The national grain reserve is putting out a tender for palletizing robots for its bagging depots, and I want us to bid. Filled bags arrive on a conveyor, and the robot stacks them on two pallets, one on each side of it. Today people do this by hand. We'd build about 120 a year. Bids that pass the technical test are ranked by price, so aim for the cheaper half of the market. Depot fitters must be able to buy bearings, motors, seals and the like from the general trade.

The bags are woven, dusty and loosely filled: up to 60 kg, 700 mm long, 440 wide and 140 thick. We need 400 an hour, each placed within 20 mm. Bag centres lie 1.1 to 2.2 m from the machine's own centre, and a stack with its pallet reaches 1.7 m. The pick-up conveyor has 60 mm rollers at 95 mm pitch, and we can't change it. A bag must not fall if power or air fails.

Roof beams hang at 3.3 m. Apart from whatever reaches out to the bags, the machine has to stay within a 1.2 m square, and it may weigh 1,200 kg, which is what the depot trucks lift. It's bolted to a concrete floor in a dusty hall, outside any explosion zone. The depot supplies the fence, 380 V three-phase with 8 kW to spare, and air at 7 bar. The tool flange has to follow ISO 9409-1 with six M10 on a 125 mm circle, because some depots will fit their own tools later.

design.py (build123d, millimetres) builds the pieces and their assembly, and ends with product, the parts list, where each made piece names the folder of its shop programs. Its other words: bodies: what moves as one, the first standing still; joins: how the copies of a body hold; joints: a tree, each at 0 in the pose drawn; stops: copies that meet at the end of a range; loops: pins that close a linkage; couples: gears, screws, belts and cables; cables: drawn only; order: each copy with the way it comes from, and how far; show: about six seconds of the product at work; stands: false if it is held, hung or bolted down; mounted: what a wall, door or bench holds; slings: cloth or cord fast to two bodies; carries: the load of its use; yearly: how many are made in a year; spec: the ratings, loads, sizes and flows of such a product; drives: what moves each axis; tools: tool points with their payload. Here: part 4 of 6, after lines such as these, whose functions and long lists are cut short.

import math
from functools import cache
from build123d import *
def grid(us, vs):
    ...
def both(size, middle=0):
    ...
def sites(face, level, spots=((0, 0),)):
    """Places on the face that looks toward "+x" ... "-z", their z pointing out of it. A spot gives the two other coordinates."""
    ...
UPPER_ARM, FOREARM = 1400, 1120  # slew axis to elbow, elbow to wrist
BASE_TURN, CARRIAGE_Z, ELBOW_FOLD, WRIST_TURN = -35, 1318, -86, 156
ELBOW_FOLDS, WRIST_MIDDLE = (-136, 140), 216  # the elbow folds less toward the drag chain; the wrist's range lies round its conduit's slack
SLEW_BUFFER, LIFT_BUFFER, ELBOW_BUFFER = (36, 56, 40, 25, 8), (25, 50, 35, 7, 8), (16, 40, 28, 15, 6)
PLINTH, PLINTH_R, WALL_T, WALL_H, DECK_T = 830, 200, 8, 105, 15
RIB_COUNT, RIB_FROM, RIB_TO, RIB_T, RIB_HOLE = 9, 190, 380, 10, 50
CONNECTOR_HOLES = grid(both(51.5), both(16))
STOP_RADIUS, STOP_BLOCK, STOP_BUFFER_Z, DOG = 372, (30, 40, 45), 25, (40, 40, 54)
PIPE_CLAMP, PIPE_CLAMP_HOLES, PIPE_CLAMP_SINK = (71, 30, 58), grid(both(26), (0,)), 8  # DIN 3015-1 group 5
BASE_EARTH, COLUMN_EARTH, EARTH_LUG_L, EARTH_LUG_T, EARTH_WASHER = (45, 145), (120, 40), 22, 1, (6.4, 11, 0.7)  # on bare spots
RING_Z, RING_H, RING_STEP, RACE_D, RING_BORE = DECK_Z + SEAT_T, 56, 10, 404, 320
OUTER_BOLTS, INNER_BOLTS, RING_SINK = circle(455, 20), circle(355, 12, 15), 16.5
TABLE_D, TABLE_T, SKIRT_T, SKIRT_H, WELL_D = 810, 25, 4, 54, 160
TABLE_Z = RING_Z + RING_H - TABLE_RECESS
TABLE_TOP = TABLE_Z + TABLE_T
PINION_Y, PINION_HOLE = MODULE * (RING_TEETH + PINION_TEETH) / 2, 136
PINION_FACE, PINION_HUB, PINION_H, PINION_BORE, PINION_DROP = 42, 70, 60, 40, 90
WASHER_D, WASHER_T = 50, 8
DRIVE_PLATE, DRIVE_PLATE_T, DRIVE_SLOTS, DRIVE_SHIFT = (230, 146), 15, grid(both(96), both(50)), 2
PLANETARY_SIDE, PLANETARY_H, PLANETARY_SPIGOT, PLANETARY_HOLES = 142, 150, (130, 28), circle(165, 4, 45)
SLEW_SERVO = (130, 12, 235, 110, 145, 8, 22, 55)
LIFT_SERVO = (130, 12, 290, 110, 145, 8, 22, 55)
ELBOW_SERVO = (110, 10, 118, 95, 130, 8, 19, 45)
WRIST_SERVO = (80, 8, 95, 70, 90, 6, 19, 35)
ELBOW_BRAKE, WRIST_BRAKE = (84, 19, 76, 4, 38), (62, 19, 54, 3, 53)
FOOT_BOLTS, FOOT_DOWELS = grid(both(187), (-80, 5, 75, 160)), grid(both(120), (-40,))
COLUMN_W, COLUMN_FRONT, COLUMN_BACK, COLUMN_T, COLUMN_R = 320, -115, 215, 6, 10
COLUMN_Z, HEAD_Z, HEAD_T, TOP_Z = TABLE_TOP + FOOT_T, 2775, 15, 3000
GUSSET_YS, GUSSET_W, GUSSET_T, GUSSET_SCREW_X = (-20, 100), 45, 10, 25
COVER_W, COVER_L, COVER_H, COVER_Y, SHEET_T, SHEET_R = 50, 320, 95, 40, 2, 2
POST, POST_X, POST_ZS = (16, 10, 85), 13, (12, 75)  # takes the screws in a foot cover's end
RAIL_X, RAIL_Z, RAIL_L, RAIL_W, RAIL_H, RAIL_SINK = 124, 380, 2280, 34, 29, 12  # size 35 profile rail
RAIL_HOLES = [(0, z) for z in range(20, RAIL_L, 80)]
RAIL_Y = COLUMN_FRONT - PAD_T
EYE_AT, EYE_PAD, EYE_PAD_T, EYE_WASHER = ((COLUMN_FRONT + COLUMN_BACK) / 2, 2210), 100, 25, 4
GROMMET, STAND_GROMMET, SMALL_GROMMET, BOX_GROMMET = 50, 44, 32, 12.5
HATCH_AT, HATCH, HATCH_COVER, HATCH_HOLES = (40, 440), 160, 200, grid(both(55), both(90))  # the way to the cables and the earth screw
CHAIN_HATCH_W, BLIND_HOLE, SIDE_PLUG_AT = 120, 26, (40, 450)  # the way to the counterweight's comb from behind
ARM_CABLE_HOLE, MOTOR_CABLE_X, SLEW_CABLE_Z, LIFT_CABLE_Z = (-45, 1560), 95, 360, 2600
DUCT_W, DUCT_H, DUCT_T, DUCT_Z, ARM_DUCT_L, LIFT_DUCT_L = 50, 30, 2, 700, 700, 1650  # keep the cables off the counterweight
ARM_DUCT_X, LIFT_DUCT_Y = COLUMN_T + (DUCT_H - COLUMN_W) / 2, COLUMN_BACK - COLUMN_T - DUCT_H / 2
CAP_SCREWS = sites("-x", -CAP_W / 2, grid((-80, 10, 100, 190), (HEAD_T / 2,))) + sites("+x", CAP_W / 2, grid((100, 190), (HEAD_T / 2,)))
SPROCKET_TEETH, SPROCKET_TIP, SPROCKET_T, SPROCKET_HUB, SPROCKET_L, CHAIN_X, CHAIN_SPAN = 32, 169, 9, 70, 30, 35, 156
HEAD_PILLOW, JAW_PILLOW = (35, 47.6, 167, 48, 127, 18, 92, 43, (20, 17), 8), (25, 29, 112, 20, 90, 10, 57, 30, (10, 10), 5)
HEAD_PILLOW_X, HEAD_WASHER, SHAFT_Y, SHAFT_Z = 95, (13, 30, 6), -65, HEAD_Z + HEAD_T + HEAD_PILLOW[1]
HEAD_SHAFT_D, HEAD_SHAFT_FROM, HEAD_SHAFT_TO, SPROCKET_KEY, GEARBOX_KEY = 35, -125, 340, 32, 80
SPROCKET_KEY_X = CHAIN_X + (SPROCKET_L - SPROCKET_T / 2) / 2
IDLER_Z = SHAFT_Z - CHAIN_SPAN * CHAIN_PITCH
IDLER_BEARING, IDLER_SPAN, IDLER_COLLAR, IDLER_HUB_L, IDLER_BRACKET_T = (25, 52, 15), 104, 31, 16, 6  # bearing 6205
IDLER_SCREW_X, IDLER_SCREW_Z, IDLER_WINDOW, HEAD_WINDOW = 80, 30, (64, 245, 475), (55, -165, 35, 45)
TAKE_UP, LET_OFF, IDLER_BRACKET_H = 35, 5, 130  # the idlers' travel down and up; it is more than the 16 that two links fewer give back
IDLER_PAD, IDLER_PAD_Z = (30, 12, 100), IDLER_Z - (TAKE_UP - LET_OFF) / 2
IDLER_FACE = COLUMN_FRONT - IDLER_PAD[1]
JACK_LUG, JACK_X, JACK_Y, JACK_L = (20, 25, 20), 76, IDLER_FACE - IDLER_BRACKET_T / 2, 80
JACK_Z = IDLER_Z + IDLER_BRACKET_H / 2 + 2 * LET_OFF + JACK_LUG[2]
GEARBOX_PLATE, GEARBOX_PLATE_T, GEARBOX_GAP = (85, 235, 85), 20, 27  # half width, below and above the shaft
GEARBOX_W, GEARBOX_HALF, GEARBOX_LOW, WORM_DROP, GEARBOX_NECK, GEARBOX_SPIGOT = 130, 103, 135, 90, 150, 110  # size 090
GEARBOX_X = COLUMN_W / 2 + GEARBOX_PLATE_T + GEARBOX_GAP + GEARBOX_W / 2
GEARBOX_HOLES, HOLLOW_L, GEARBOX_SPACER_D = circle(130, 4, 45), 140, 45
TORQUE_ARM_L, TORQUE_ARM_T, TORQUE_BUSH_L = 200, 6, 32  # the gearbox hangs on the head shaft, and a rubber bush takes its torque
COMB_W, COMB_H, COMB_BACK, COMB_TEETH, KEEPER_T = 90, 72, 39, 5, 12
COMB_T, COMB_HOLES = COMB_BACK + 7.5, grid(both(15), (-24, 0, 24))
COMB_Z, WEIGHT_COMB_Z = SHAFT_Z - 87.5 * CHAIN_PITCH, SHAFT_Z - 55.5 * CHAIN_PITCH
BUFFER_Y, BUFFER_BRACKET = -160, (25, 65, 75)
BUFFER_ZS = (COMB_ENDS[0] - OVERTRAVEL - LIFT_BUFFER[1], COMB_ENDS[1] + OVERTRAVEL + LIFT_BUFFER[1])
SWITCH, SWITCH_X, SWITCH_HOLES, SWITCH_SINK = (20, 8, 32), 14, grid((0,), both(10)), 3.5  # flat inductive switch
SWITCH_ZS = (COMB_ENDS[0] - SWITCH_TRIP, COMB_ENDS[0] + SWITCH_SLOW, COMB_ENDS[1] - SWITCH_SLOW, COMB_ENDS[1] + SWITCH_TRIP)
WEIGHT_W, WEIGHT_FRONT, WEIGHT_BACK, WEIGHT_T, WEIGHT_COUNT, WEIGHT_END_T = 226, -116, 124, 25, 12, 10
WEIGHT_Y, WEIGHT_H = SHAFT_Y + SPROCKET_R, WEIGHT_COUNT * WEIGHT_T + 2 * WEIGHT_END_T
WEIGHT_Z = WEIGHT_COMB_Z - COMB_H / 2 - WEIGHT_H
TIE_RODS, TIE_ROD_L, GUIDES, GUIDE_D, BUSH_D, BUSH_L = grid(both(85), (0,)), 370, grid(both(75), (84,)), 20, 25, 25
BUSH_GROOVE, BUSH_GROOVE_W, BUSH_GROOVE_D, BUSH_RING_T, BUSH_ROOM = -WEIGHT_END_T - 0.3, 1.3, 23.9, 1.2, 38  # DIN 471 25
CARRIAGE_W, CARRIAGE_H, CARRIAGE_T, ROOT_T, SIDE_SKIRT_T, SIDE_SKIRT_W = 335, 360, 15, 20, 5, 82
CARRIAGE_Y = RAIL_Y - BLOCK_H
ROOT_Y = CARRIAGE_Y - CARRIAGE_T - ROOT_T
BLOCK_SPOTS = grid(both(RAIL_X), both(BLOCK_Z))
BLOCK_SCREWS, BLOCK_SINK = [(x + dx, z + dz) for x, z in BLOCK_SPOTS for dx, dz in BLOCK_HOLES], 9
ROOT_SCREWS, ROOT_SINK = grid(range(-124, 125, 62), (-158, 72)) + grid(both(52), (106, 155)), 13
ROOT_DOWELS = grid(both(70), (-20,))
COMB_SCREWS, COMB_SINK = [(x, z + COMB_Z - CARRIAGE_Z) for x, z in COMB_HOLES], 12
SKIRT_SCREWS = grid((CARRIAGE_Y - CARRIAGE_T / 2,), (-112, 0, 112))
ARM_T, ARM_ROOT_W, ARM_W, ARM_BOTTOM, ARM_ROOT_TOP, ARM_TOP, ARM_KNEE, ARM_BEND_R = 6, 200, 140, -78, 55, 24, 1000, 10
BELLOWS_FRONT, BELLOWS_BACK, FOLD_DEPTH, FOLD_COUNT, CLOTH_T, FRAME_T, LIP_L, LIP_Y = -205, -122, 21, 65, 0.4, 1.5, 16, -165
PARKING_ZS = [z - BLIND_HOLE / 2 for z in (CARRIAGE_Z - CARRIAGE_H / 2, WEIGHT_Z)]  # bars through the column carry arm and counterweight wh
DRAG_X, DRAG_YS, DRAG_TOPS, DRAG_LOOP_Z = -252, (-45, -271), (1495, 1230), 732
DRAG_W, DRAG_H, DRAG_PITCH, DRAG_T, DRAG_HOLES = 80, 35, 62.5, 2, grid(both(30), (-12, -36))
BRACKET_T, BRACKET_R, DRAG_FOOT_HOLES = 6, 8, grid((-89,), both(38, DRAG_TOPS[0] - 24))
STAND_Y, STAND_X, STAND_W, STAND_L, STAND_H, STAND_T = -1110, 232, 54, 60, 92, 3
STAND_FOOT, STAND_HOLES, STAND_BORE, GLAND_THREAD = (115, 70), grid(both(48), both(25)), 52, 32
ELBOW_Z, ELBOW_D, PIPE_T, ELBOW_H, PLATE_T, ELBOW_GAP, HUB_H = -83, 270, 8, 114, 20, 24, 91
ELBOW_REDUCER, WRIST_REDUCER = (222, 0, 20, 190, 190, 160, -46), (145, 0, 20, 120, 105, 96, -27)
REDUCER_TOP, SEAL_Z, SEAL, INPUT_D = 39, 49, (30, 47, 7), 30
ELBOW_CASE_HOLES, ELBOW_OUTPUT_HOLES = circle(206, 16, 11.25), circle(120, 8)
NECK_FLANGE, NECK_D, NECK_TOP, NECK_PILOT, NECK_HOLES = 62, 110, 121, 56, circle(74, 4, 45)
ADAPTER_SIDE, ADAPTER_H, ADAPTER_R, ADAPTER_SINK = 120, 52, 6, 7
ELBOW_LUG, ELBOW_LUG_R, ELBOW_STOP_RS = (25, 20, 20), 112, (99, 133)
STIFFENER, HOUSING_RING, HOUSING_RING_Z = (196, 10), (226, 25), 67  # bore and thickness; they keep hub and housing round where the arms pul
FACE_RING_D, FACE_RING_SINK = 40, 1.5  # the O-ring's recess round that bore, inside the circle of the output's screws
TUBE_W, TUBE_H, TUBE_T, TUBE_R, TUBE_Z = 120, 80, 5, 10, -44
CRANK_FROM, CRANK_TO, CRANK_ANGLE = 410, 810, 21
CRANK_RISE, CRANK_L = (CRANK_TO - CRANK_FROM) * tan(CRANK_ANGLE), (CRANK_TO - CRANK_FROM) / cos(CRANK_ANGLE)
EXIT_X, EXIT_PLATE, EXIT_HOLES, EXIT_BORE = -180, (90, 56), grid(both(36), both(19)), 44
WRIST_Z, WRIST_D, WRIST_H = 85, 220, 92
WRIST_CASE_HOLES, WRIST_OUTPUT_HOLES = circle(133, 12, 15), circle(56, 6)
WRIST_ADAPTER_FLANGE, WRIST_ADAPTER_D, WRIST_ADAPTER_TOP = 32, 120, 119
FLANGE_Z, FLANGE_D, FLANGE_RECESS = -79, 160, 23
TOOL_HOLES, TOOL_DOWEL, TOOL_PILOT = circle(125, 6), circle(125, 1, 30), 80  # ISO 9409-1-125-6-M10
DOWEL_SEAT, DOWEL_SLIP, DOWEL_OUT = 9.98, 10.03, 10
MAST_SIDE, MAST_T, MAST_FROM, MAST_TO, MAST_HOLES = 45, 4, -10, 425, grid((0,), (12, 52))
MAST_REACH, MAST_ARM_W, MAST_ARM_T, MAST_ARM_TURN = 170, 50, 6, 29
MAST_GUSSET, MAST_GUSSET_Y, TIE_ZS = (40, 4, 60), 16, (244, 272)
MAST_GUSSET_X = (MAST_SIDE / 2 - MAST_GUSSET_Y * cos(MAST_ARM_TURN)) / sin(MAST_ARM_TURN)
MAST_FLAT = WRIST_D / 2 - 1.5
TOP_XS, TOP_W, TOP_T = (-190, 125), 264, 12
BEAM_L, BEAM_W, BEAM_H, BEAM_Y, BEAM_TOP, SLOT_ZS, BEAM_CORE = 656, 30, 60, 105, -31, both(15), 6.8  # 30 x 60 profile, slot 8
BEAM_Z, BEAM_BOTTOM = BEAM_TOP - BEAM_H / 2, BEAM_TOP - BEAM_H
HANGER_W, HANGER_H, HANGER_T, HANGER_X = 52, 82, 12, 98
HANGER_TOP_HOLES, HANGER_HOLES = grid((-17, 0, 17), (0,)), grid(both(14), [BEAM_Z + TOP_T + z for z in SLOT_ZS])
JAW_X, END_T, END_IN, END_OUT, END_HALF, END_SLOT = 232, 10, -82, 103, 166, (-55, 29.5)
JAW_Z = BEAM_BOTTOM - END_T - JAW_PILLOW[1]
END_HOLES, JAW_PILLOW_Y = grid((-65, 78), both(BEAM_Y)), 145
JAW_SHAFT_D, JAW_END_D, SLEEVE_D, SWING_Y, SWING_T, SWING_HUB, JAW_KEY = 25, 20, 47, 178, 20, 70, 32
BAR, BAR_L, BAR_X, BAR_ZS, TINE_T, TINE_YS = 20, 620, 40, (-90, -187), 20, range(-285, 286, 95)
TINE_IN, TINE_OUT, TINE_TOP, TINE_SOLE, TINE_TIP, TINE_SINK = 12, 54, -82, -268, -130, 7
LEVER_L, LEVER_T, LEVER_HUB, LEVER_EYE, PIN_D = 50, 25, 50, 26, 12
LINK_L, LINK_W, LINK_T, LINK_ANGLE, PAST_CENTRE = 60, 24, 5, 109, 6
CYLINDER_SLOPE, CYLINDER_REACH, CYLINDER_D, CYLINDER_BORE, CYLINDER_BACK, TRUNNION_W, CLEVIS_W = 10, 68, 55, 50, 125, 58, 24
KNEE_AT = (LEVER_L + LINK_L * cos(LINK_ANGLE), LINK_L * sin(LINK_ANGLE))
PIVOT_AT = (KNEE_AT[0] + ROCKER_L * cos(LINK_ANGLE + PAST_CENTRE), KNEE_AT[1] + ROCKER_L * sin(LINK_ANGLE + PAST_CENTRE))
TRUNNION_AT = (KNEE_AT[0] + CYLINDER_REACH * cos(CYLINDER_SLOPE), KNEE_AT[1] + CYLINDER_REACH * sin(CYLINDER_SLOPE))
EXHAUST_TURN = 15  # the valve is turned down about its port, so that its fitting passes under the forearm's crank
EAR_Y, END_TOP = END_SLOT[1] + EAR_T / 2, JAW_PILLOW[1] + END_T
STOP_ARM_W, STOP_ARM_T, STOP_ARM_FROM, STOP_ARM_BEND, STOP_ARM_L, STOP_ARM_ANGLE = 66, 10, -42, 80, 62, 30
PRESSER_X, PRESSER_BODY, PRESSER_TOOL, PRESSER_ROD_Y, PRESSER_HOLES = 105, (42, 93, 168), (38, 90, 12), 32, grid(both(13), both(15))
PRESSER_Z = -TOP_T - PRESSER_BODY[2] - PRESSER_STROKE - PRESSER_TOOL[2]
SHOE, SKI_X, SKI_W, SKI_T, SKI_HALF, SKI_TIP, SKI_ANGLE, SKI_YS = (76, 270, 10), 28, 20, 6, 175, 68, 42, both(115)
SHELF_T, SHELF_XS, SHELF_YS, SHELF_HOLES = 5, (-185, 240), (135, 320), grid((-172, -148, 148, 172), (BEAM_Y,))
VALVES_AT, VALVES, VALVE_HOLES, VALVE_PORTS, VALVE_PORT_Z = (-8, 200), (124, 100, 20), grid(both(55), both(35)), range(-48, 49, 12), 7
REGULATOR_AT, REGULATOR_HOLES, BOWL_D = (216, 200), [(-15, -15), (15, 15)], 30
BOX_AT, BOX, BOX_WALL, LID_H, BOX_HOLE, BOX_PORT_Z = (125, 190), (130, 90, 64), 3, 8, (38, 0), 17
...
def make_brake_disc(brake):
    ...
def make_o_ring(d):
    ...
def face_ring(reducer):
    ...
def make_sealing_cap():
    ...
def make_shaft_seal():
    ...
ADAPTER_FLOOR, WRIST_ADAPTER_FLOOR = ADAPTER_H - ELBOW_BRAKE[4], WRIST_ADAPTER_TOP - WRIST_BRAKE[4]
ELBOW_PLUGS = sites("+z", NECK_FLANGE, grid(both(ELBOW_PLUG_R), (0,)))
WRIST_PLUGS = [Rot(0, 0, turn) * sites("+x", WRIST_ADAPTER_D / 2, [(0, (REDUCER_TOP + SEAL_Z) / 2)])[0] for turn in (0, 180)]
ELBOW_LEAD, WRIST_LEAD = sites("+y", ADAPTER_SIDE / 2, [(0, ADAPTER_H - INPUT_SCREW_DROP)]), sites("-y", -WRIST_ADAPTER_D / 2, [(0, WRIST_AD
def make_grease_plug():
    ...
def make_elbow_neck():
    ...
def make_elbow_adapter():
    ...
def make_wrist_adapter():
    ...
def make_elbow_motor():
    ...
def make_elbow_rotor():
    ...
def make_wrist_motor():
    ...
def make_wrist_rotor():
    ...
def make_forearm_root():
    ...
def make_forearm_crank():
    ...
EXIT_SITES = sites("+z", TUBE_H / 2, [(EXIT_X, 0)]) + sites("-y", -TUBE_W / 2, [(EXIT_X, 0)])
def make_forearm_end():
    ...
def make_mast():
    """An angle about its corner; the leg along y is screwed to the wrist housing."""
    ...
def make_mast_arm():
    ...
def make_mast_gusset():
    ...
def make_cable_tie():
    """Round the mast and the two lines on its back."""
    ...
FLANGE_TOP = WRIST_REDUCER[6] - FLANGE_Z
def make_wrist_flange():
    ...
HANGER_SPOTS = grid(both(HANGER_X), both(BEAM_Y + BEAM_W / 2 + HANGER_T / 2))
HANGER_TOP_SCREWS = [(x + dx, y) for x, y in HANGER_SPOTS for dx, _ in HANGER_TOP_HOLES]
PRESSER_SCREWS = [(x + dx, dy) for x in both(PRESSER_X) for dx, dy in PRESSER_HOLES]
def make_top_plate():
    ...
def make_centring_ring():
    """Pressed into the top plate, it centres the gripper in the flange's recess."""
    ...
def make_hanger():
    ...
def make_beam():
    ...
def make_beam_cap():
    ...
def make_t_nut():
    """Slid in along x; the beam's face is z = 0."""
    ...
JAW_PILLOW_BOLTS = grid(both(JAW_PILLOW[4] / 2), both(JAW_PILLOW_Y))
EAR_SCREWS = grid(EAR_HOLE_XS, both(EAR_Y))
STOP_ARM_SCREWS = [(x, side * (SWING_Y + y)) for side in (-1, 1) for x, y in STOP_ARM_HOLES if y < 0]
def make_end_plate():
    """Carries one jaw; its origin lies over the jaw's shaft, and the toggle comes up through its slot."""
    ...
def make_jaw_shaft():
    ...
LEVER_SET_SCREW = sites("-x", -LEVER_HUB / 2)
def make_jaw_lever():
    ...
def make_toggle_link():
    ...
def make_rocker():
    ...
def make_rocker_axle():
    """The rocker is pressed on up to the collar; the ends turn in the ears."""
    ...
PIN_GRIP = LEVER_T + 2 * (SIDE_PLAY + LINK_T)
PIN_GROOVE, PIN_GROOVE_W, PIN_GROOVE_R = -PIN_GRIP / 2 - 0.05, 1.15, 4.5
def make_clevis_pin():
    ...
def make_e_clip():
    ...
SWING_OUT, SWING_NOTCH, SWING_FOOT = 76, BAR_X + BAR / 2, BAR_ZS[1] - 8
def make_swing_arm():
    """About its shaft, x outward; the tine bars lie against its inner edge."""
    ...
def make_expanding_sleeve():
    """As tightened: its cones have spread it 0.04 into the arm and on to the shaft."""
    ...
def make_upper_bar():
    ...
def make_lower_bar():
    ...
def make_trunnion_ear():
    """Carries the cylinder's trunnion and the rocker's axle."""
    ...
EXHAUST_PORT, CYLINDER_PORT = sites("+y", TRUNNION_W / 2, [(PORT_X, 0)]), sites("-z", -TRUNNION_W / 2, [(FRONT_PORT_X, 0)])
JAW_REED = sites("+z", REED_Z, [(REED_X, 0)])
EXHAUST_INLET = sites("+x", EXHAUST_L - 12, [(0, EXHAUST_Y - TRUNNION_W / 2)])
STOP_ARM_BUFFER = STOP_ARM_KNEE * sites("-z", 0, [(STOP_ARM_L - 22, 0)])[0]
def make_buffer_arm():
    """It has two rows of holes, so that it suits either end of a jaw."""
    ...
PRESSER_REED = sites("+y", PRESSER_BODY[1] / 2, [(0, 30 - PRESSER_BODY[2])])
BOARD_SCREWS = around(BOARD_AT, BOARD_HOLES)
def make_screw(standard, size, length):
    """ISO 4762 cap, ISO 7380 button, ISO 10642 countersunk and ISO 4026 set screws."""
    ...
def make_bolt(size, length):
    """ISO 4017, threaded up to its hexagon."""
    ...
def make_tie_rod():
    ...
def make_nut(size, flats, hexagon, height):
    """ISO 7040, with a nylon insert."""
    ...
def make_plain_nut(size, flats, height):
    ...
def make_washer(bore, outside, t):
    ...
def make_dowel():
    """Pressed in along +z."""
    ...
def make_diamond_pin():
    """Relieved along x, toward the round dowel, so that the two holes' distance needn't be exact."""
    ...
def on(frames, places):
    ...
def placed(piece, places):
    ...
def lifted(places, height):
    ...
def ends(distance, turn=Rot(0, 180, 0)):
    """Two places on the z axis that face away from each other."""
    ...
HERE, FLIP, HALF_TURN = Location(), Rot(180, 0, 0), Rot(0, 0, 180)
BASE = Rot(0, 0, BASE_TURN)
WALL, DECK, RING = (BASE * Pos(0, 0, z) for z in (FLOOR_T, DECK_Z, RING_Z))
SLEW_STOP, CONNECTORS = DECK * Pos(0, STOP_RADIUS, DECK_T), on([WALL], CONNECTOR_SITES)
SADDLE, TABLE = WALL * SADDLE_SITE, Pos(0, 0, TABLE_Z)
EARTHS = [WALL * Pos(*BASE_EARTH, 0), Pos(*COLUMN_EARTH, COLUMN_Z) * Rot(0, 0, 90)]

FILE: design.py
DRIVE = Pos(0, PINION_Y, TABLE_TOP)
PLANETARY = DRIVE * Pos(0, 0, DRIVE_PLATE_T)
SLEW_MOTOR, PINION_SHAFT = PLANETARY * Pos(0, 0, PLANETARY_H), PLANETARY * Rot(0, 0, -90)
PINION_END = PINION_SHAFT * Pos(0, 0, -PINION_DROP) * FLIP
FOOT_PINS = sites("-z", TABLE_TOP + DOWEL_OUT, FOOT_DOWELS)
DRIVE_WASHERS = on([DRIVE], sites("+z", DRIVE_PLATE_T, DRIVE_SLOTS))

COLUMN, COLUMN_TOP = Pos(0, 0, COLUMN_Z), Pos(0, 0, HEAD_Z)
COVERS = [Pos(COLUMN_W / 2, COVER_Y, COLUMN_Z), Pos(-COLUMN_W / 2, COVER_Y, COLUMN_Z) * HALF_TURN]
RAILS = [Pos(x, RAIL_Y, RAIL_Z) for x in both(RAIL_X)]
EYES = sites("-x", -COLUMN_W / 2, [EYE_AT]) + sites("+x", COLUMN_W / 2, [EYE_AT])
LIFT_BUFFERS = [Pos(0, BUFFER_Y, BUFFER_ZS[0]), Pos(0, BUFFER_Y, BUFFER_ZS[1]) * Rot(0, 180, 0)]
SWITCHES = [Pos(SWITCH_X, COLUMN_FRONT, z) for z in SWITCH_ZS]
COLUMN_GROMMETS = sites("-x", -COLUMN_W / 2, [ARM_CABLE_HOLE]) + sites("+y", COLUMN_BACK, MOTOR_CABLE_HOLES)
DUCTS = [Pos(ARM_DUCT_X, ARM_CABLE_HOLE[0], DUCT_Z) * Rot(0, 0, 90), Pos(MOTOR_CABLE_X, LIFT_DUCT_Y, DUCT_Z)]
DUCT_BUSHES = [duct * end for duct, length in zip(DUCTS, (ARM_DUCT_L, LIFT_DUCT_L)) for end in (FLIP, Pos(0, 0, length))]
HATCHES = sites("+x", COLUMN_W / 2, [HATCH_AT]) + sites("+y", COLUMN_BACK, [(0, WEIGHT_COMB_Z)])
BLIND_GROMMETS = sites("+y", COLUMN_BACK, grid((0,), PARKING_ZS)) + sites("-x", -COLUMN_W / 2, [SIDE_PLUG_AT])
HEAD_AXIS, IDLER_AXIS = sites("+x", 0, [(SHAFT_Y, SHAFT_Z), (SHAFT_Y, IDLER_Z)])
SPROCKETS, HEAD_PILLOWS = on([HEAD_AXIS], ends(CHAIN_X, FLIP)), on([HEAD_AXIS], ends(HEAD_PILLOW_X))
HEAD_WASHERS = on([COLUMN_TOP], sites("+z", HEAD_T + HEAD_PILLOW[5], HEAD_PILLOW_BOLTS))
IDLERS = on([IDLER_AXIS], ends(CHAIN_X))
IDLER_BRACKETS = [Pos(0, SHAFT_Y, IDLER_Z), Pos(0, SHAFT_Y, IDLER_Z) * Rot(0, 180, 0)]
IDLER_WASHERS = sites("-y", IDLER_FACE - IDLER_BRACKET_T, grid(both(IDLER_SCREW_X), both(IDLER_SCREW_Z, IDLER_PAD_Z)))
JACKS = sites("+z", JACK_Z, grid(both(JACK_X), (JACK_Y,)))
GEARBOX = Pos(GEARBOX_X, SHAFT_Y, SHAFT_Z)
TORQUE_ARM = GEARBOX * sites("-x", -GEARBOX_W / 2)[0] * Rot(0, 0, 90)
END_WASHERS = [PINION_END, HEAD_AXIS * Pos(0, 0, GEARBOX_X + HOLLOW_L / 2)]
LIFT_MOTOR = GEARBOX * sites("+y", GEARBOX_NECK, [(0, -WORM_DROP)])[0] * HALF_TURN
WEIGHT = Pos(0, WEIGHT_Y, WEIGHT_Z)
BUSHES = on([WEIGHT], sites("-z", 0, GUIDES) + sites("+z", WEIGHT_H, GUIDES))

COMBS = sites("+y", CARRIAGE_Y, [(0, COMB_Z)]) + sites("+y", WEIGHT_Y - COMB_BACK, [(0, WEIGHT_COMB_Z)])
DRAG_CHAIN = Pos(DRAG_X, DRAG_Y, DRAG_LOOP_Z)

CARRIAGE = Pos(0, 0, CARRIAGE_Z)
ROOT_PINS = on([CARRIAGE], sites("+y", ROOT_Y + ROOT_T - DOWEL_OUT, ROOT_DOWELS))
ELBOW = CARRIAGE * Pos(0, -UPPER_ARM, ELBOW_Z)
ELBOW_SEAT, ELBOW_STOP = ELBOW * Pos(0, 0, PLATE_T), ELBOW * Rot(0, 0, 90 + sum(ELBOW_FOLDS) / 2)
ELBOW_ADAPTER, ELBOW_DRIVE = ELBOW_SEAT * Pos(0, 0, NECK_TOP), ELBOW_SEAT * Rot(0, 0, -90)
ELBOW_MOTOR = ELBOW_DRIVE * Pos(0, 0, ELBOW_FLANGE_Z) * HALF_TURN
FORE = ELBOW * Rot(0, 0, ELBOW_FOLD - 90) * Pos(0, 0, -ELBOW_GAP)
ELBOW_OUTPUT = FORE * Pos(0, 0, ELBOW_GAP + PLATE_T)
TUBE_ROOT, TUBE_END = FORE * Pos(0, 0, TUBE_Z), FORE * Pos(FOREARM, 0, TUBE_Z + CRANK_RISE)
STANDS = [CARRIAGE * Pos(0, STAND_Y, ARM_TOP) * Rot(0, 0, 90), TUBE_ROOT * Pos(STAND_X, 0, TUBE_H / 2)]
STAND_TOPS, EXITS = lifted(STANDS, STAND_T + STAND_H), on([TUBE_END], EXIT_SITES)
WRIST = FORE * Pos(FOREARM, 0, WRIST_Z)
WRIST_DRIVE, WRIST_OUTPUT = WRIST * Rot(0, 0, 90), WRIST * Rot(0, 0, WRIST_TURN)
WRIST_MOTOR, MAST = WRIST_DRIVE * Pos(0, 0, WRIST_ADAPTER_TOP), WRIST * Pos(0, -MAST_FLAT, 0)
MAST_CORNER = MAST * Pos(-MAST_SIDE / 2, 0, 0) * Rot(0, 0, -90)
MAST_ARM = MAST * Pos(0, -MAST_SIDE / 2, MAST_TO) * Rot(0, 0, MAST_ARM_TURN)
GREASE_PLUGS = on([ELBOW_SEAT], ELBOW_PLUGS) + on([WRIST], WRIST_PLUGS)
BRAKES = [ELBOW_ADAPTER * Pos(0, 0, ADAPTER_FLOOR), WRIST * Pos(0, 0, WRIST_ADAPTER_FLOOR)]
LEAD_GLANDS = on([ELBOW_ADAPTER], ELBOW_LEAD) + on([WRIST], WRIST_LEAD)

GRIP = WRIST_OUTPUT * Pos(0, 0, FLANGE_Z)
SIDES = [GRIP, GRIP * HALF_TURN]
BEAMS = [GRIP * Pos(0, y, BEAM_Z) for y in both(BEAM_Y)]
HANGER_NUTS = on(SIDES, sites("+y", BEAM_Y + BEAM_W / 2, [(x + dx, z - TOP_T) for x in both(HANGER_X) for dx, z in HANGER_HOLES]))
END_PLATES, JAWS = on(SIDES, [Pos(JAW_X, 0, BEAM_BOTTOM)]), on(SIDES, [Pos(JAW_X, 0, JAW_Z)])
END_NUTS = on(END_PLATES, sites("-z", 0, END_HOLES))
PILLOW_WASHERS, BUFFER_WASHERS = on(END_PLATES, sites("-z", -END_T - JAW_PILLOW[5], JAW_PILLOW_BOLTS)), on(END_PLATES, sites("+z", STOP_ARM_T, STOP_ARM_SCREWS))
JAW_AXES = on(JAWS, sites("+y", 0))
JAW_PILLOWS = on(JAW_AXES, ends(-JAW_PILLOW_Y))
LEVER_EYES, KNEES, PIVOTS = (on(JAWS, sites("+y", 0, [spot])) for spot in ((LEVER_L, 0), KNEE_AT, PIVOT_AT))
ROCKERS = on(PIVOTS, [Rot(0, 0, 180 - LINK_ANGLE - PAST_CENTRE)])
LINKS = on(LEVER_EYES, [Pos(0, 0, z) * Rot(0, 0, -LINK_ANGLE) for z in both((PIN_GRIP - LINK_T) / 2)])
SWING_ARMS, TINES = on(JAWS, [Pos(0, y, 0) for y in both(SWING_Y)]), on(JAWS, [Pos(0, y, 0) for y in TINE_YS])
CYLINDERS = on(JAWS, [Pos(TRUNNION_AT[0], 0, TRUNNION_AT[1]) * Rot(0, -CYLINDER_SLOPE, 0)])
CLEVIS_PINS, EXHAUSTS = [pin for pair in zip(LEVER_EYES, KNEES) for pin in pair], on(CYLINDERS, [EXHAUST_PORT[0] * Rot(0, 0, EXHAUST_TURN)])
ELBOW_FITTINGS, STRAIGHT_FITTINGS = on(EXHAUSTS, EXHAUST_INLET), on(CYLINDERS, CYLINDER_PORT)
PRESSERS, SHOES = on(SIDES, [Pos(PRESSER_X, 0, -TOP_T)]), on(SIDES, [Pos(PRESSER_X, 0, PRESSER_Z)])
SKIS = on(SHOES, [Pos(x, 0, -SHOE[2] - SKI_T) for x in both(SKI_X)])
REEDS = on(CYLINDERS, JAW_REED) + on(PRESSERS, PRESSER_REED)
SHELF = GRIP * Pos(0, 0, BEAM_TOP)
SHELF_NUTS = on([SHELF], sites("+z", 0, SHELF_HOLES))
T_NUTS = HANGER_NUTS + END_NUTS + SHELF_NUTS
TERMINAL, REGULATOR, JUNCTION = (SHELF * Pos(*spot, SHELF_T) for spot in (VALVES_AT, REGULATOR_AT, BOX_AT))
MAST_GLAND = MAST_ARM * Pos(MAST_REACH, 0, MAST_ARM_T) * Rot(0, 0, -MAST_ARM_TURN)
SHELF_GLAND = SHELF * Pos(*SHELF_GLAND_AT, SHELF_T) * Rot(0, 0, SHELF_GLAND_TURN)
GLAND_NUTS = [gland * sites("-z", -t)[0] for gland, t in zip([*STAND_TOPS, MAST_GLAND, SHELF_GLAND], (STAND_T, STAND_T, MAST_ARM_T, SHELF_T))]

CAP_HEAD, BUTTON_HEAD, SUNK_HEAD, SET_SCREW, HEX_HEAD = "ISO4762", "ISO7380", "ISO10642", "ISO4026", "ISO4017"
SCREWS = {  # standard, size, length, places; each goes in with thread-locker
    "Connector screw": (CAP_HEAD, 4, 10, on(CONNECTORS, sites("+z", 4, CONNECTOR_HOLES))),
    "Saddle screw": (CAP_HEAD, 6, 60, on([SADDLE], sites("+z", PIPE_CLAMP[2] - PIPE_CLAMP_SINK, PIPE_CLAMP_HOLES))),
    "Clamp screw": (CAP_HEAD, 6, 35, sites("+z", TABLE_TOP, CLAMP_SPOTS)),
    "Earth screw": (CAP_HEAD, 6, 12, lifted(EARTHS, EARTH_LUG_T + EARTH_WASHER[2])),
    "Ring screw": (CAP_HEAD, 16, 50, on([RING], sites("+z", RING_H - RING_STEP - RING_SINK, OUTER_BOLTS))),
    "Turntable screw": (CAP_HEAD, 16, 35, sites("+z", TABLE_TOP - RING_SINK, INNER_BOLTS)),
    "Planetary screw": (SUNK_HEAD, 10, 35, on([DRIVE], sites("-z", 0, PLANETARY_HOLES))),
    "End washer screw": (SUNK_HEAD, 10, 30, lifted(END_WASHERS, WASHER_T)),
    "Slew motor screw": (CAP_HEAD, 8, 25, on([SLEW_MOTOR], sites("+z", SLEW_SERVO[1], motor_holes(SLEW_SERVO)))),
    "Drive plate screw": (CAP_HEAD, 12, 35, lifted(DRIVE_WASHERS, 2.5)),
    "Foot screw": (CAP_HEAD, 16, 35, sites("+z", COLUMN_Z, FOOT_BOLTS)),
    "Foot cover screw": (BUTTON_HEAD, 5, 10, on(COVERS, COVER_SCREWS)),
    "Hatch screw": (BUTTON_HEAD, 5, 8, on(HATCHES, sites("+z", SHEET_T, HATCH_HOLES))),
    "Rail screw": (CAP_HEAD, 8, 30, on(RAILS, sites("-y", RAIL_SINK - RAIL_H, RAIL_HOLES))),
    "Switch screw": (CAP_HEAD, 3, 10, on(SWITCHES, sites("-y", SWITCH_SINK - SWITCH[1], SWITCH_HOLES))),
    "Axle screw": (BUTTON_HEAD, 10, 20, on([IDLER_AXIS], ends(IDLER_SPAN / 2 + IDLER_BRACKET_T))),
    "Idler screw": (CAP_HEAD, 8, 20, lifted(IDLER_WASHERS, 1.6)),
    "Jack screw": (HEX_HEAD, 8, JACK_L, lifted(JACKS, IDLER_Z + IDLER_BRACKET_H / 2 + JACK_L - JACK_Z)),
    "Weight comb screw": (CAP_HEAD, 8, 70, on(COMBS[1:], sites("+z", COMB_T + KEEPER_T, COMB_HOLES))),
    "Head plate screw": (CAP_HEAD, 12, 35, on([COLUMN_TOP], sites("+z", HEAD_T, LUG_SPOTS))),
    "Guide rod screw": (CAP_HEAD, 10, 30, on([COLUMN_TOP], sites("+z", HEAD_T, GUIDE_SPOTS))),
    "Sprocket set screw": (SET_SCREW, 8, 16, lifted(on(SPROCKETS, SPROCKET_SET_SCREW), 16 + (HEAD_SHAFT_D - SPROCKET_HUB) / 2)),
    "Head insert screw": (SET_SCREW, 8, 8, lifted(on(HEAD_PILLOWS, insert_screw(HEAD_PILLOW)), 8)),
    "Head pillow screw": (CAP_HEAD, 12, 40, lifted(HEAD_WASHERS, HEAD_WASHER[2])),
    "Gearbox screw": (CAP_HEAD, 10, 20, on([TORQUE_ARM], sites("+z", TORQUE_ARM_T, GEARBOX_HOLES))),
    "Torque arm screw": (CAP_HEAD, 16, 50, on([TORQUE_ARM], sites("-z", GEARBOX_GAP - TORQUE_BUSH_L, [(TORQUE_ARM_L, 0)]))),
    "Lift motor screw": (CAP_HEAD, 8, 25, on([LIFT_MOTOR], sites("+z", LIFT_SERVO[1], motor_holes(LIFT_SERVO)))),
    "Cap screw": (BUTTON_HEAD, 5, 10, on([COLUMN_TOP], CAP_SCREWS)),
    "Bellows head screw": (BUTTON_HEAD, 5, 12, on([COLUMN_TOP], LIP_SCREWS)),
    "Bellows foot screw": (BUTTON_HEAD, 4, 10, sites("+z", COLUMN_Z + FRAME_T, BELLOWS_FOOT_HOLES)),
    "Drag bracket screw": (CAP_HEAD, 6, 12, sites("-x", -COLUMN_W / 2 - BRACKET_T, DRAG_FOOT_HOLES)),
    "Fixed link screw": (CAP_HEAD, 6, 16, lifted(on([DRAG_CHAIN], DRAG_ENDS[0]), BRACKET_T)),
    "Moving link screw": (CAP_HEAD, 6, 16, lifted(on([DRAG_CHAIN], DRAG_ENDS[1]), BRACKET_T)),
    "Block screw": (CAP_HEAD, 8, 16, on([CARRIAGE], sites("-y", CARRIAGE_Y - CARRIAGE_T + BLOCK_SINK, BLOCK_SCREWS))),
    "Root screw": (CAP_HEAD, 12, 20, on([CARRIAGE], sites("-y", ROOT_Y + ROOT_SINK, ROOT_SCREWS))),
    "Comb screw": (CAP_HEAD, 8, 80, on([CARRIAGE], sites("-y", ROOT_Y + COMB_SINK, COMB_SCREWS))),
    "Skirt screw": (BUTTON_HEAD, 5, 12, on([CARRIAGE], sites("-x", -CARRIAGE_W / 2, SKIRT_SCREWS) + sites("+x", CARRIAGE_W / 2, SKIRT_SCREWS))),
    "Bellows lip screw": (BUTTON_HEAD, 5, 8, lifted(on([CARRIAGE], sites("-x", -CARRIAGE_W / 2, SKIRT_LIP_HOLES) + sites("+x", CARRIAGE_W / 2, SKIRT_LIP_HOLES)), FRAME_T)),
    "Elbow case screw": (CAP_HEAD, 8, 80, on([ELBOW_SEAT], sites("+z", NECK_FLANGE, ELBOW_CASE_HOLES))),
    "Adapter screw": (CAP_HEAD, 6, 20, on([ELBOW_ADAPTER], sites("+z", ADAPTER_FLOOR - ADAPTER_SINK, NECK_HOLES))),
    "Elbow brake screw": (CAP_HEAD, ELBOW_BRAKE[3], 30, on(BRAKES[:1], sites("+z", ELBOW_BRAKE[1], brake_holes(ELBOW_BRAKE)))),
    "Wrist brake screw": (CAP_HEAD, WRIST_BRAKE[3], 25, on(BRAKES[1:], sites("+z", WRIST_BRAKE[1], brake_holes(WRIST_BRAKE)))),
    "Input set screw": (SET_SCREW, 5, 5, lifted(on([ELBOW_DRIVE], input_screw(ELBOW_FLANGE_Z)) + on([WRIST_DRIVE], input_screw(WRIST_ADAPTER_TOP)), 5 - INPUT_WALL)),
    "Elbow motor screw": (CAP_HEAD, 8, 25, on([ELBOW_MOTOR], sites("+z", ELBOW_SERVO[1], motor_holes(ELBOW_SERVO)))),
    "Stand screw": (CAP_HEAD, 5, 8, on(STANDS, sites("+z", STAND_T, STAND_HOLES))),
    "Elbow output screw": (CAP_HEAD, 12, 35, on([FORE], sites("-z", -PLATE_T, ELBOW_OUTPUT_HOLES))),
    "Exit plate screw": (CAP_HEAD, 5, 8, on(EXITS, sites("+z", STAND_T, EXIT_HOLES))),
    "Wrist case screw": (CAP_HEAD, 6, 50, on([WRIST], sites("+z", WRIST_ADAPTER_FLANGE, WRIST_CASE_HOLES))),
    "Wrist motor screw": (CAP_HEAD, 6, 20, on([WRIST_MOTOR], sites("+z", WRIST_SERVO[1], motor_holes(WRIST_SERVO)))),
    "Mast screw": (CAP_HEAD, 6, 10, on([MAST], sites("-y", -MAST_T, MAST_HOLES))),
    "Wrist output screw": (CAP_HEAD, 8, 45, on([GRIP], sites("-z", FLANGE_RECESS, WRIST_OUTPUT_HOLES))),
    "Tool screw": (CAP_HEAD, 10, 30, on([GRIP], sites("-z", -TOP_T, TOOL_HOLES))),
    "Hanger top screw": (CAP_HEAD, 6, 25, on([GRIP], sites("+z", 0, HANGER_TOP_SCREWS))),
    "Hanger screw": (CAP_HEAD, 6, 20, lifted(HANGER_NUTS, HANGER_T)),
    "End plate screw": (CAP_HEAD, 6, 16, lifted(END_NUTS, END_T)),
    "Ear screw": (CAP_HEAD, 5, 20, on(END_PLATES, sites("-z", -END_T, EAR_SCREWS))),
    "Buffer arm screw": (CAP_HEAD, 6, 20, lifted(BUFFER_WASHERS, 1.6)),
    "Jaw pillow screw": (CAP_HEAD, 8, 20, lifted(PILLOW_WASHERS, 1.6)),
    "Jaw insert screw": (SET_SCREW, 5, 6, lifted(on(JAW_PILLOWS, insert_screw(JAW_PILLOW)), 6)),
    "Lever set screw": (SET_SCREW, 6, 12, lifted(on(JAW_AXES, LEVER_SET_SCREW), 12 + (JAW_SHAFT_D - LEVER_HUB) / 2)),
    "Swing arm screw": (CAP_HEAD, 6, 35, on(SWING_ARMS, sites("+x", SWING_OUT - 8, grid((0,), BAR_ZS)))),
    "Upper tine screw": (CAP_HEAD, 6, 25, on(TINES, sites("-x", TINE_IN + TINE_SINK, [(0, BAR_ZS[0])]))),
    "Lower tine screw": (CAP_HEAD, 6, 35, on(TINES, sites("+z", BAR_ZS[1] + BAR / 2, [(BAR_X, 0)]))),
    "Presser screw": (SUNK_HEAD, 6, 25, on([GRIP], sites("+z", 0, PRESSER_SCREWS))),
    "Presser plate screw": (SUNK_HEAD, 6, 20, on(SHOES, sites("-z", -SHOE[2], PRESSER_HOLES))),
    "Ski screw": (SUNK_HEAD, 5, 16, on(SKIS, sites("-z", 0, grid((0,), SKI_YS)))),
    "Reed screw": (CAP_HEAD, 3, 8, lifted(REEDS, 5)),
    "Shelf screw": (CAP_HEAD, 6, 12, lifted(SHELF_NUTS, SHELF_T)),
    "Valve screw": (CAP_HEAD, 4, 25, on([TERMINAL], sites("+z", VALVES[2], VALVE_HOLES))),
    "Regulator screw": (CAP_HEAD, 4, 12, on([REGULATOR], sites("-z", -SHELF_T, REGULATOR_HOLES))),
    "Box screw": (CAP_HEAD, 4, 8, on([JUNCTION], sites("+z", BOX_WALL, BOX_FEET))),
    "Board screw": (CAP_HEAD, 3, 8, on([JUNCTION], sites("+z", BOARD_Z + BOARD[2], BOARD_SCREWS))),
    "Lid screw": (CAP_HEAD, 4, 12, on([JUNCTION], sites("+z", BOX[2] + LID_H - 4, LID_HOLES))),
}


def screws(name):
    standard, size, length, places = SCREWS[name]
    return placed(make_bolt(size, length) if standard == HEX_HEAD else make_screw(standard, size, length), places)


if __name__ == "__main__":
    assembly = Compound(children=[
        BASE * make_floor_plate(),  # Floor plate-1
        WALL * HALF_TURN * make_plinth_wall(),  # Plinth wall-1
        WALL * make_plinth_rear_wall(),  # Plinth rear wall-1
        *placed(make_base_rib(), [WALL * Rot(0, 0, 90 + 360 * (k + 0.5) / RIB_COUNT) * Pos((RIB_FROM + RIB_TO) / 2, 0, WALL_H / 2) for k in range(RIB_COUNT)]),  # Base rib
        DECK * make_seat_ring(),  # Seat ring-1
        DECK * make_deck(),  # Deck-1
        SLEW_STOP * make_slew_stop(),  # Slew stop-1
        *placed(make_crush_buffer(SLEW_BUFFER), on([SLEW_STOP], SLEW_BUFFERS)),  # Slew buffer
        CONNECTORS[0] * make_signal_connector(),  # Signal connector-1
        CONNECTORS[1] * make_power_connector(),  # Power connector-1
        *placed(make_earth_lug(), EARTHS),  # Earth lug
        *placed(make_washer(*EARTH_WASHER), lifted(EARTHS, EARTH_LUG_T)),  # Earth washer
        WALL * AIR_INLET_SITE[0] * make_air_inlet(),  # Air inlet-1
        SADDLE * make_cable_saddle(),  # Cable saddle-1
        TABLE * CLAMP_SITE * make_cable_clamp(),  # Cable clamp-1
        RING * make_ring_outer(),  # Ring outer-1
        Pos(0, 0, RING_Z) * make_ring_inner(),  # Ring inner-1
        TABLE * make_turntable(),  # Turntable-1
        *placed(make_grease_nipple(), on([TABLE], NIPPLES)),  # Grease nipple
        Pos(0, 0, TABLE_Z - SKIRT_H) * make_turntable_skirt(),  # Turntable skirt-1
        Pos(0, -STOP_RADIUS, TABLE_Z) * make_slew_dog(),  # Slew dog-1
        DRIVE * make_slew_drive_plate(),  # Slew drive plate-1
        *placed(make_washer(13, 24, 2.5), DRIVE_WASHERS),  # Drive plate washer
        PLANETARY * make_planetary_case(),  # Planetary case-1
        PLANETARY * make_planetary_input(),  # Planetary input-1
        PINION_SHAFT * make_planetary_output(),  # Planetary output-1
        PINION_SHAFT * Pos(0, 0, -PINION_DROP) * make_pinion(),  # Pinion-1
        *placed(make_end_washer(), END_WASHERS),  # End washer
        SLEW_MOTOR * make_slew_motor(),  # Slew motor-1
        SLEW_MOTOR * make_slew_rotor(),  # Slew rotor-1

        FOOT_PINS[0] * make_dowel(),  # Foot dowel-1
        *placed(make_diamond_pin(), [FOOT_PINS[1], ROOT_PINS[1]]),  # Diamond pin
        Pos(0, 0, TABLE_TOP) * make_foot_plate(),  # Foot plate-1
        COLUMN * make_column_left(),  # Column left-1
        COLUMN * make_column_right(),  # Column right-1
        *placed(make_gusset(), on(COVERS, [Pos(0, y - COVER_Y, 0) for y in GUSSET_YS])),  # Gusset
        *placed(make_cover_post(), on(COVERS, [Pos(POST_X, y, 0) for y in both((COVER_L - POST[1]) / 2 - SHEET_T)])),  # Cover post
        *placed(make_foot_cover(), COVERS),  # Foot cover
        DUCTS[0] * make_arm_duct(),  # Arm duct-1
        DUCTS[1] * make_lift_duct(),  # Lift duct-1
        *placed(make_duct_bush(), DUCT_BUSHES),  # Duct bush
        *placed(make_hatch_cover(), HATCHES),  # Hatch cover
        *placed(make_blind_grommet(), BLIND_GROMMETS),  # Blind grommet
        *placed(make_idler_pad(), [Pos(x, IDLER_FACE, IDLER_PAD_Z) for x in both(IDLER_SCREW_X)]),  # Idler pad
        *placed(make_jack_lug(), JACKS),  # Jack lug
        *placed(make_plain_nut(8, 13, 6.8), JACKS),  # Jack nut
        *placed(make_rail_pad(), [RAILS[0] * Pos(0, 0, RAIL_L) * Rot(0, 180, 0), RAILS[1]]),  # Rail pad
        *placed(make_rail(), RAILS),  # Rail

        *placed(make_eye_pad(), lifted(EYES, -COLUMN_T)),  # Eye pad
        *placed(make_washer(25, 44, EYE_WASHER), EYES),  # Eye washer
        *placed(make_eye_bolt(), lifted(EYES, EYE_WASHER)),  # Eye bolt
        *placed(make_head_lug(), sites("+z", HEAD_Z, LUG_SPOTS)),  # Head lug
        *placed(make_buffer_bracket(), LIFT_BUFFERS),  # Buffer bracket
        *placed(make_crush_buffer(LIFT_BUFFER), LIFT_BUFFERS),  # Lift buffer
        *placed(make_limit_switch(), SWITCHES),  # Limit switch
        *placed(make_grommet(GROMMET, COLUMN_T), [*COLUMN_GROMMETS, CARRIAGE * ARM_HOLE_SITE]),  # Grommet
        COLUMN_TOP * make_head_plate(),  # Head plate-1
        COLUMN_TOP * make_cap(),  # Cap-1
        Pos(COLUMN_W / 2, SHAFT_Y, SHAFT_Z) * make_gearbox_plate(),  # Gearbox plate-1
        HEAD_AXIS * Pos(0, 0, INSERT_END) * make_gearbox_spacer(),  # Gearbox spacer-1
        TORQUE_ARM * make_torque_arm(),  # Torque arm-1
        GEARBOX * make_gearbox_case(),  # Gearbox case-1
        HEAD_AXIS * Pos(0, 0, GEARBOX_X) * make_worm_wheel(),  # Worm wheel-1
        LIFT_MOTOR * make_worm(),  # Worm-1
        LIFT_MOTOR * make_lift_motor(),  # Lift motor-1
        LIFT_MOTOR * make_lift_rotor(),  # Lift rotor-1
        HEAD_AXIS * make_head_shaft(),  # Head shaft-1
        *placed(make_key(HEAD_SHAFT_D, SPROCKET_KEY), on([HEAD_AXIS], [Pos(0, 0, z) for z in both(SPROCKET_KEY_X)])),  # Sprocket key
        HEAD_AXIS * Pos(0, 0, GEARBOX_X) * make_key(HEAD_SHAFT_D, GEARBOX_KEY),  # Gearbox key-1
        *placed(make_sprocket(), SPROCKETS),  # Sprocket
        *placed(make_pillow_block(HEAD_PILLOW), HEAD_PILLOWS),  # Head pillow block
        *placed(make_insert(HEAD_PILLOW), HEAD_PILLOWS),  # Head insert
        *placed(make_washer(*HEAD_WASHER), HEAD_WASHERS),  # Head pillow washer
        IDLER_AXIS * make_idler_axle(),  # Idler axle-1
        *placed(make_bearing_inner(), on([IDLER_AXIS], ends(IDLER_SEAT))),  # Idler inner ring
        *placed(make_bearing_outer(), on([IDLER_AXIS], ends(IDLER_SEAT))),  # Idler outer ring
        *placed(make_idler(), IDLERS),  # Idler
        *placed(make_idler_spacer(), lifted(IDLERS, IDLER_BEARING[2] / 2)),  # Idler spacer
        *placed(make_idler_bracket(), IDLER_BRACKETS),  # Idler bracket
        *placed(make_washer(8.4, 16, 1.6), IDLER_WASHERS),  # Idler washer
        *placed(make_chain(), [HEAD_AXIS * Pos(0, 0, z) * Rot(0, 0, 90) for z in (CHAIN_X, -CHAIN_X)]),  # Chain
        *placed(make_chain_comb(), COMBS),  # Chain comb
        COMBS[0] * Pos(0, 0, COMB_T) * make_chain_keeper(),  # Chain keeper-1
        COMBS[1] * Pos(0, 0, COMB_T) * make_weight_keeper(),  # Weight keeper-1
        *placed(make_guide_rod(), sites("+z", HEAD_Z, GUIDE_SPOTS)),  # Guide rod
        *placed(make_weight_end_plate(), [WEIGHT, WEIGHT * Pos(0, 0, WEIGHT_H - WEIGHT_END_T)]),  # Weight end plate
        *placed(make_weight_plate(), [WEIGHT * Pos(0, 0, WEIGHT_END_T + k * WEIGHT_T) for k in range(WEIGHT_COUNT)]),  # Weight plate
        COMBS[1] * make_weight_upright(),  # Weight upright-1
        *placed(make_guide_bush(), BUSHES),  # Guide bush
        *placed(make_bush_ring(), lifted(BUSHES, BUSH_GROOVE - 0.05)),  # Bush ring
        *placed(make_tie_rod(), on([WEIGHT], sites("+z", (WEIGHT_H + TIE_ROD_L) / 2, TIE_RODS))),  # Tie rod
        *placed(make_nut(16, 24, 14.8, 19.6), on([WEIGHT], sites("-z", 0, TIE_RODS) + sites("+z", WEIGHT_H, TIE_RODS))),  # Tie nut
        COLUMN * make_lower_bellows(),  # Lower bellows-1
        CARRIAGE * Pos(0, 0, CARRIAGE_H / 2) * make_upper_bellows(),  # Upper bellows-1
        Pos(-COLUMN_W / 2, 0, DRAG_TOPS[0]) * make_drag_bracket(),  # Drag bracket-1
        DRAG_CHAIN * make_drag_chain(),  # Drag chain-1
        *placed(make_nut(6, 10, 5.2, 7), on(on([DRAG_CHAIN], DRAG_ENDS[0] + DRAG_ENDS[1]), sites("-z", -DRAG_T))),  # Link nut

        *placed(make_rail_block(), [CARRIAGE * Pos(x, RAIL_Y, z) for x, z in BLOCK_SPOTS]),  # Rail block
        CARRIAGE * make_carriage_plate(),  # Carriage plate-1
        *placed(make_carriage_skirt(), [CARRIAGE * Pos(x, 0, 0) for x in both((CARRIAGE_W - SIDE_SKIRT_T) / 2)]),  # Carriage skirt
        ROOT_PINS[0] * make_dowel(),  # Root dowel-1
        CARRIAGE * make_root_plate(),  # Root plate-1
        CARRIAGE * make_arm_bottom(),  # Arm bottom-1
        CARRIAGE * make_arm_left(),  # Arm left-1
        CARRIAGE * make_arm_right(),  # Arm right-1
        CARRIAGE * make_arm_top(),  # Arm top-1
        CARRIAGE * make_drag_plate(),  # Drag plate-1
        ELBOW * make_elbow_housing(),  # Elbow housing-1
        ELBOW_SEAT * make_elbow_floor(),  # Elbow floor-1
        ELBOW_STOP * make_elbow_stop(),  # Elbow stop-1
        *placed(make_crush_buffer(ELBOW_BUFFER), on([ELBOW_STOP], ELBOW_BUFFERS)),  # Elbow buffer
        ELBOW * Pos(0, 0, HOUSING_RING_Z) * make_housing_ring(),  # Housing ring-1
        ELBOW_SEAT * make_elbow_reducer(),  # Elbow reducer-1
        ELBOW_OUTPUT * make_elbow_output(),  # Elbow output-1
        ELBOW_OUTPUT * face_ring(ELBOW_REDUCER),  # Elbow face ring-1
        ELBOW_DRIVE * make_elbow_input(),  # Elbow input-1
        ELBOW_SEAT * Pos(0, 0, O_RING_Z) * make_o_ring(ELBOW_REDUCER[4]),  # Elbow O-ring-1
        *placed(make_shaft_seal(), lifted([ELBOW_SEAT, WRIST], SEAL_Z)),  # Shaft seal
        ELBOW_SEAT * make_elbow_neck(),  # Elbow neck-1
        *placed(make_grease_plug(), GREASE_PLUGS),  # Grease plug
        ELBOW_ADAPTER * make_elbow_adapter(),  # Elbow adapter-1
        BRAKES[0] * make_brake(ELBOW_BRAKE),  # Elbow brake-1
        BRAKES[0] * Rot(0, 0, 90) * make_brake_disc(ELBOW_BRAKE),  # Elbow brake disc-1
        *placed(make_lead_gland(), LEAD_GLANDS),  # Lead gland
        ELBOW_MOTOR * make_elbow_motor(),  # Elbow motor-1
        ELBOW_MOTOR * HALF_TURN * make_elbow_rotor(),  # Elbow rotor-1
        *placed(make_stand_foot(), STANDS),  # Stand foot
        *placed(make_conduit_stand(), lifted(STANDS, STAND_T)),  # Conduit stand
        *placed(make_grommet(STAND_GROMMET, STAND_T), lifted(STANDS, STAND_T)),  # Stand grommet
        *placed(make_conduit_gland(), STAND_TOPS),  # Conduit gland
        MAST_GLAND * make_angled_gland(),  # Angled gland-1
        SHELF_GLAND * make_low_gland(),  # Low gland-1
        *placed(make_gland_nut(), GLAND_NUTS),  # Gland nut

        FORE * Pos(0, 0, -HUB_H) * make_forearm_hub(),  # Forearm hub-1
        FORE * make_hub_plate(),  # Hub plate-1
        FORE * Pos(0, 0, -HUB_H) * make_stiffener(),  # Stiffener-1
        FORE * Pos(ELBOW_LUG_R, 0, 0) * make_elbow_lug(),  # Elbow lug-1
        *placed(make_sealing_cap(), lifted([FORE * Pos(0, 0, HUB_PLATE[3]), GRIP * Pos(0, 0, FLANGE_TOP)], -FACE_RING_SINK - 1)),  # Sealing cap
        TUBE_ROOT * make_forearm_root(),  # Forearm root-1
        TUBE_ROOT * Pos(CRANK_FROM, 0, 0) * Rot(0, -CRANK_ANGLE, 0) * make_forearm_crank(),  # Forearm crank-1
        TUBE_END * make_forearm_end(),  # Forearm end-1
        WRIST * Pos(0, 0, -PLATE_T) * make_wrist_housing(),  # Wrist housing-1
        WRIST * make_wrist_floor(),  # Wrist floor-1
        *placed(make_exit_plate(), EXITS),  # Exit plate
        *placed(make_grommet(SMALL_GROMMET, STAND_T), lifted(EXITS, STAND_T)),  # Exit grommet
        WRIST * make_wrist_reducer(),  # Wrist reducer-1
        WRIST_OUTPUT * make_wrist_output(),  # Wrist output-1
        WRIST_OUTPUT * face_ring(WRIST_REDUCER),  # Wrist face ring-1
        WRIST_DRIVE * make_wrist_input(),  # Wrist input-1
        WRIST * Pos(0, 0, O_RING_Z) * make_o_ring(WRIST_REDUCER[4]),  # Wrist O-ring-1
        WRIST * make_wrist_adapter(),  # Wrist adapter-1
        BRAKES[1] * make_brake(WRIST_BRAKE),  # Wrist brake-1
        BRAKES[1] * Rot(0, 0, 90) * make_brake_disc(WRIST_BRAKE),  # Wrist brake disc-1
        WRIST_MOTOR * make_wrist_motor(),  # Wrist motor-1
        WRIST_MOTOR * make_wrist_rotor(),  # Wrist rotor-1
        MAST_CORNER * make_mast(),  # Mast-1
        MAST_ARM * make_mast_arm(),  # Mast arm-1
        MAST_ARM * Pos(MAST_GUSSET_X, MAST_GUSSET_Y, 0) * make_mast_gusset(),  # Mast gusset-1
        *placed(make_cable_tie(), [MAST_CORNER * Pos(0, 0, z) for z in TIE_ZS]),  # Cable tie

        GRIP * make_wrist_flange(),  # Wrist flange-1
        GRIP * Pos(*TOOL_DOWEL[0], -DOWEL_OUT) * make_dowel(),  # Tool dowel-1
        GRIP * make_top_plate(),  # Top plate-1
        GRIP * make_centring_ring(),  # Centring ring-1
        *placed(make_hanger(), on([GRIP], sites("+z", -TOP_T, HANGER_SPOTS))),  # Hanger
        *placed(make_beam(), BEAMS),  # Beam
        *placed(make_beam_cap(), on(BEAMS, sites("-x", -BEAM_L / 2) + sites("+x", BEAM_L / 2))),  # Beam cap
        *placed(make_t_nut(), T_NUTS),  # T-nut
        *placed(make_end_plate(), END_PLATES),  # End plate
        *placed(make_trunnion_ear(), on(JAWS, [Pos(0, y, 0) for y in both(EAR_Y)])),  # Trunnion ear
        *placed(make_buffer_arm(), SWING_ARMS),  # Buffer arm
        *placed(make_jaw_buffer(), on(SWING_ARMS, [STOP_ARM_BUFFER])),  # Jaw buffer
        *placed(make_pillow_block(JAW_PILLOW), JAW_PILLOWS),  # Jaw pillow block
        *placed(make_insert(JAW_PILLOW), JAW_PILLOWS),  # Jaw insert
        *placed(make_washer(8.4, 16, 1.6), PILLOW_WASHERS),  # Jaw pillow washer
        *placed(make_washer(6.4, 12, 1.6), BUFFER_WASHERS),  # Buffer arm washer
        *placed(make_jaw_shaft(), JAW_AXES),  # Jaw shaft
        *placed(make_key(JAW_SHAFT_D, JAW_KEY), JAW_AXES),  # Lever key
        *placed(make_jaw_lever(), JAW_AXES),  # Jaw lever
        *placed(make_toggle_link(), LINKS),  # Toggle link
        *placed(make_rocker(), ROCKERS),  # Rocker
        *placed(make_rocker_axle(), ROCKERS),  # Rocker axle
        *placed(make_clevis_pin(), CLEVIS_PINS),  # Clevis pin
        *placed(make_e_clip(), lifted(CLEVIS_PINS, PIN_GROOVE - 1.125)),  # E-clip
        *placed(make_swing_arm(), SWING_ARMS),  # Swing arm
        *placed(make_expanding_sleeve(), on(JAW_AXES, ends(SWING_Y)[::-1])),  # Expanding sleeve
        *placed(make_upper_bar(), on(JAWS, [Pos(BAR_X, 0, BAR_ZS[0])])),  # Upper bar
        *placed(make_lower_bar(), on(JAWS, [Pos(BAR_X, 0, BAR_ZS[1])])),  # Lower bar
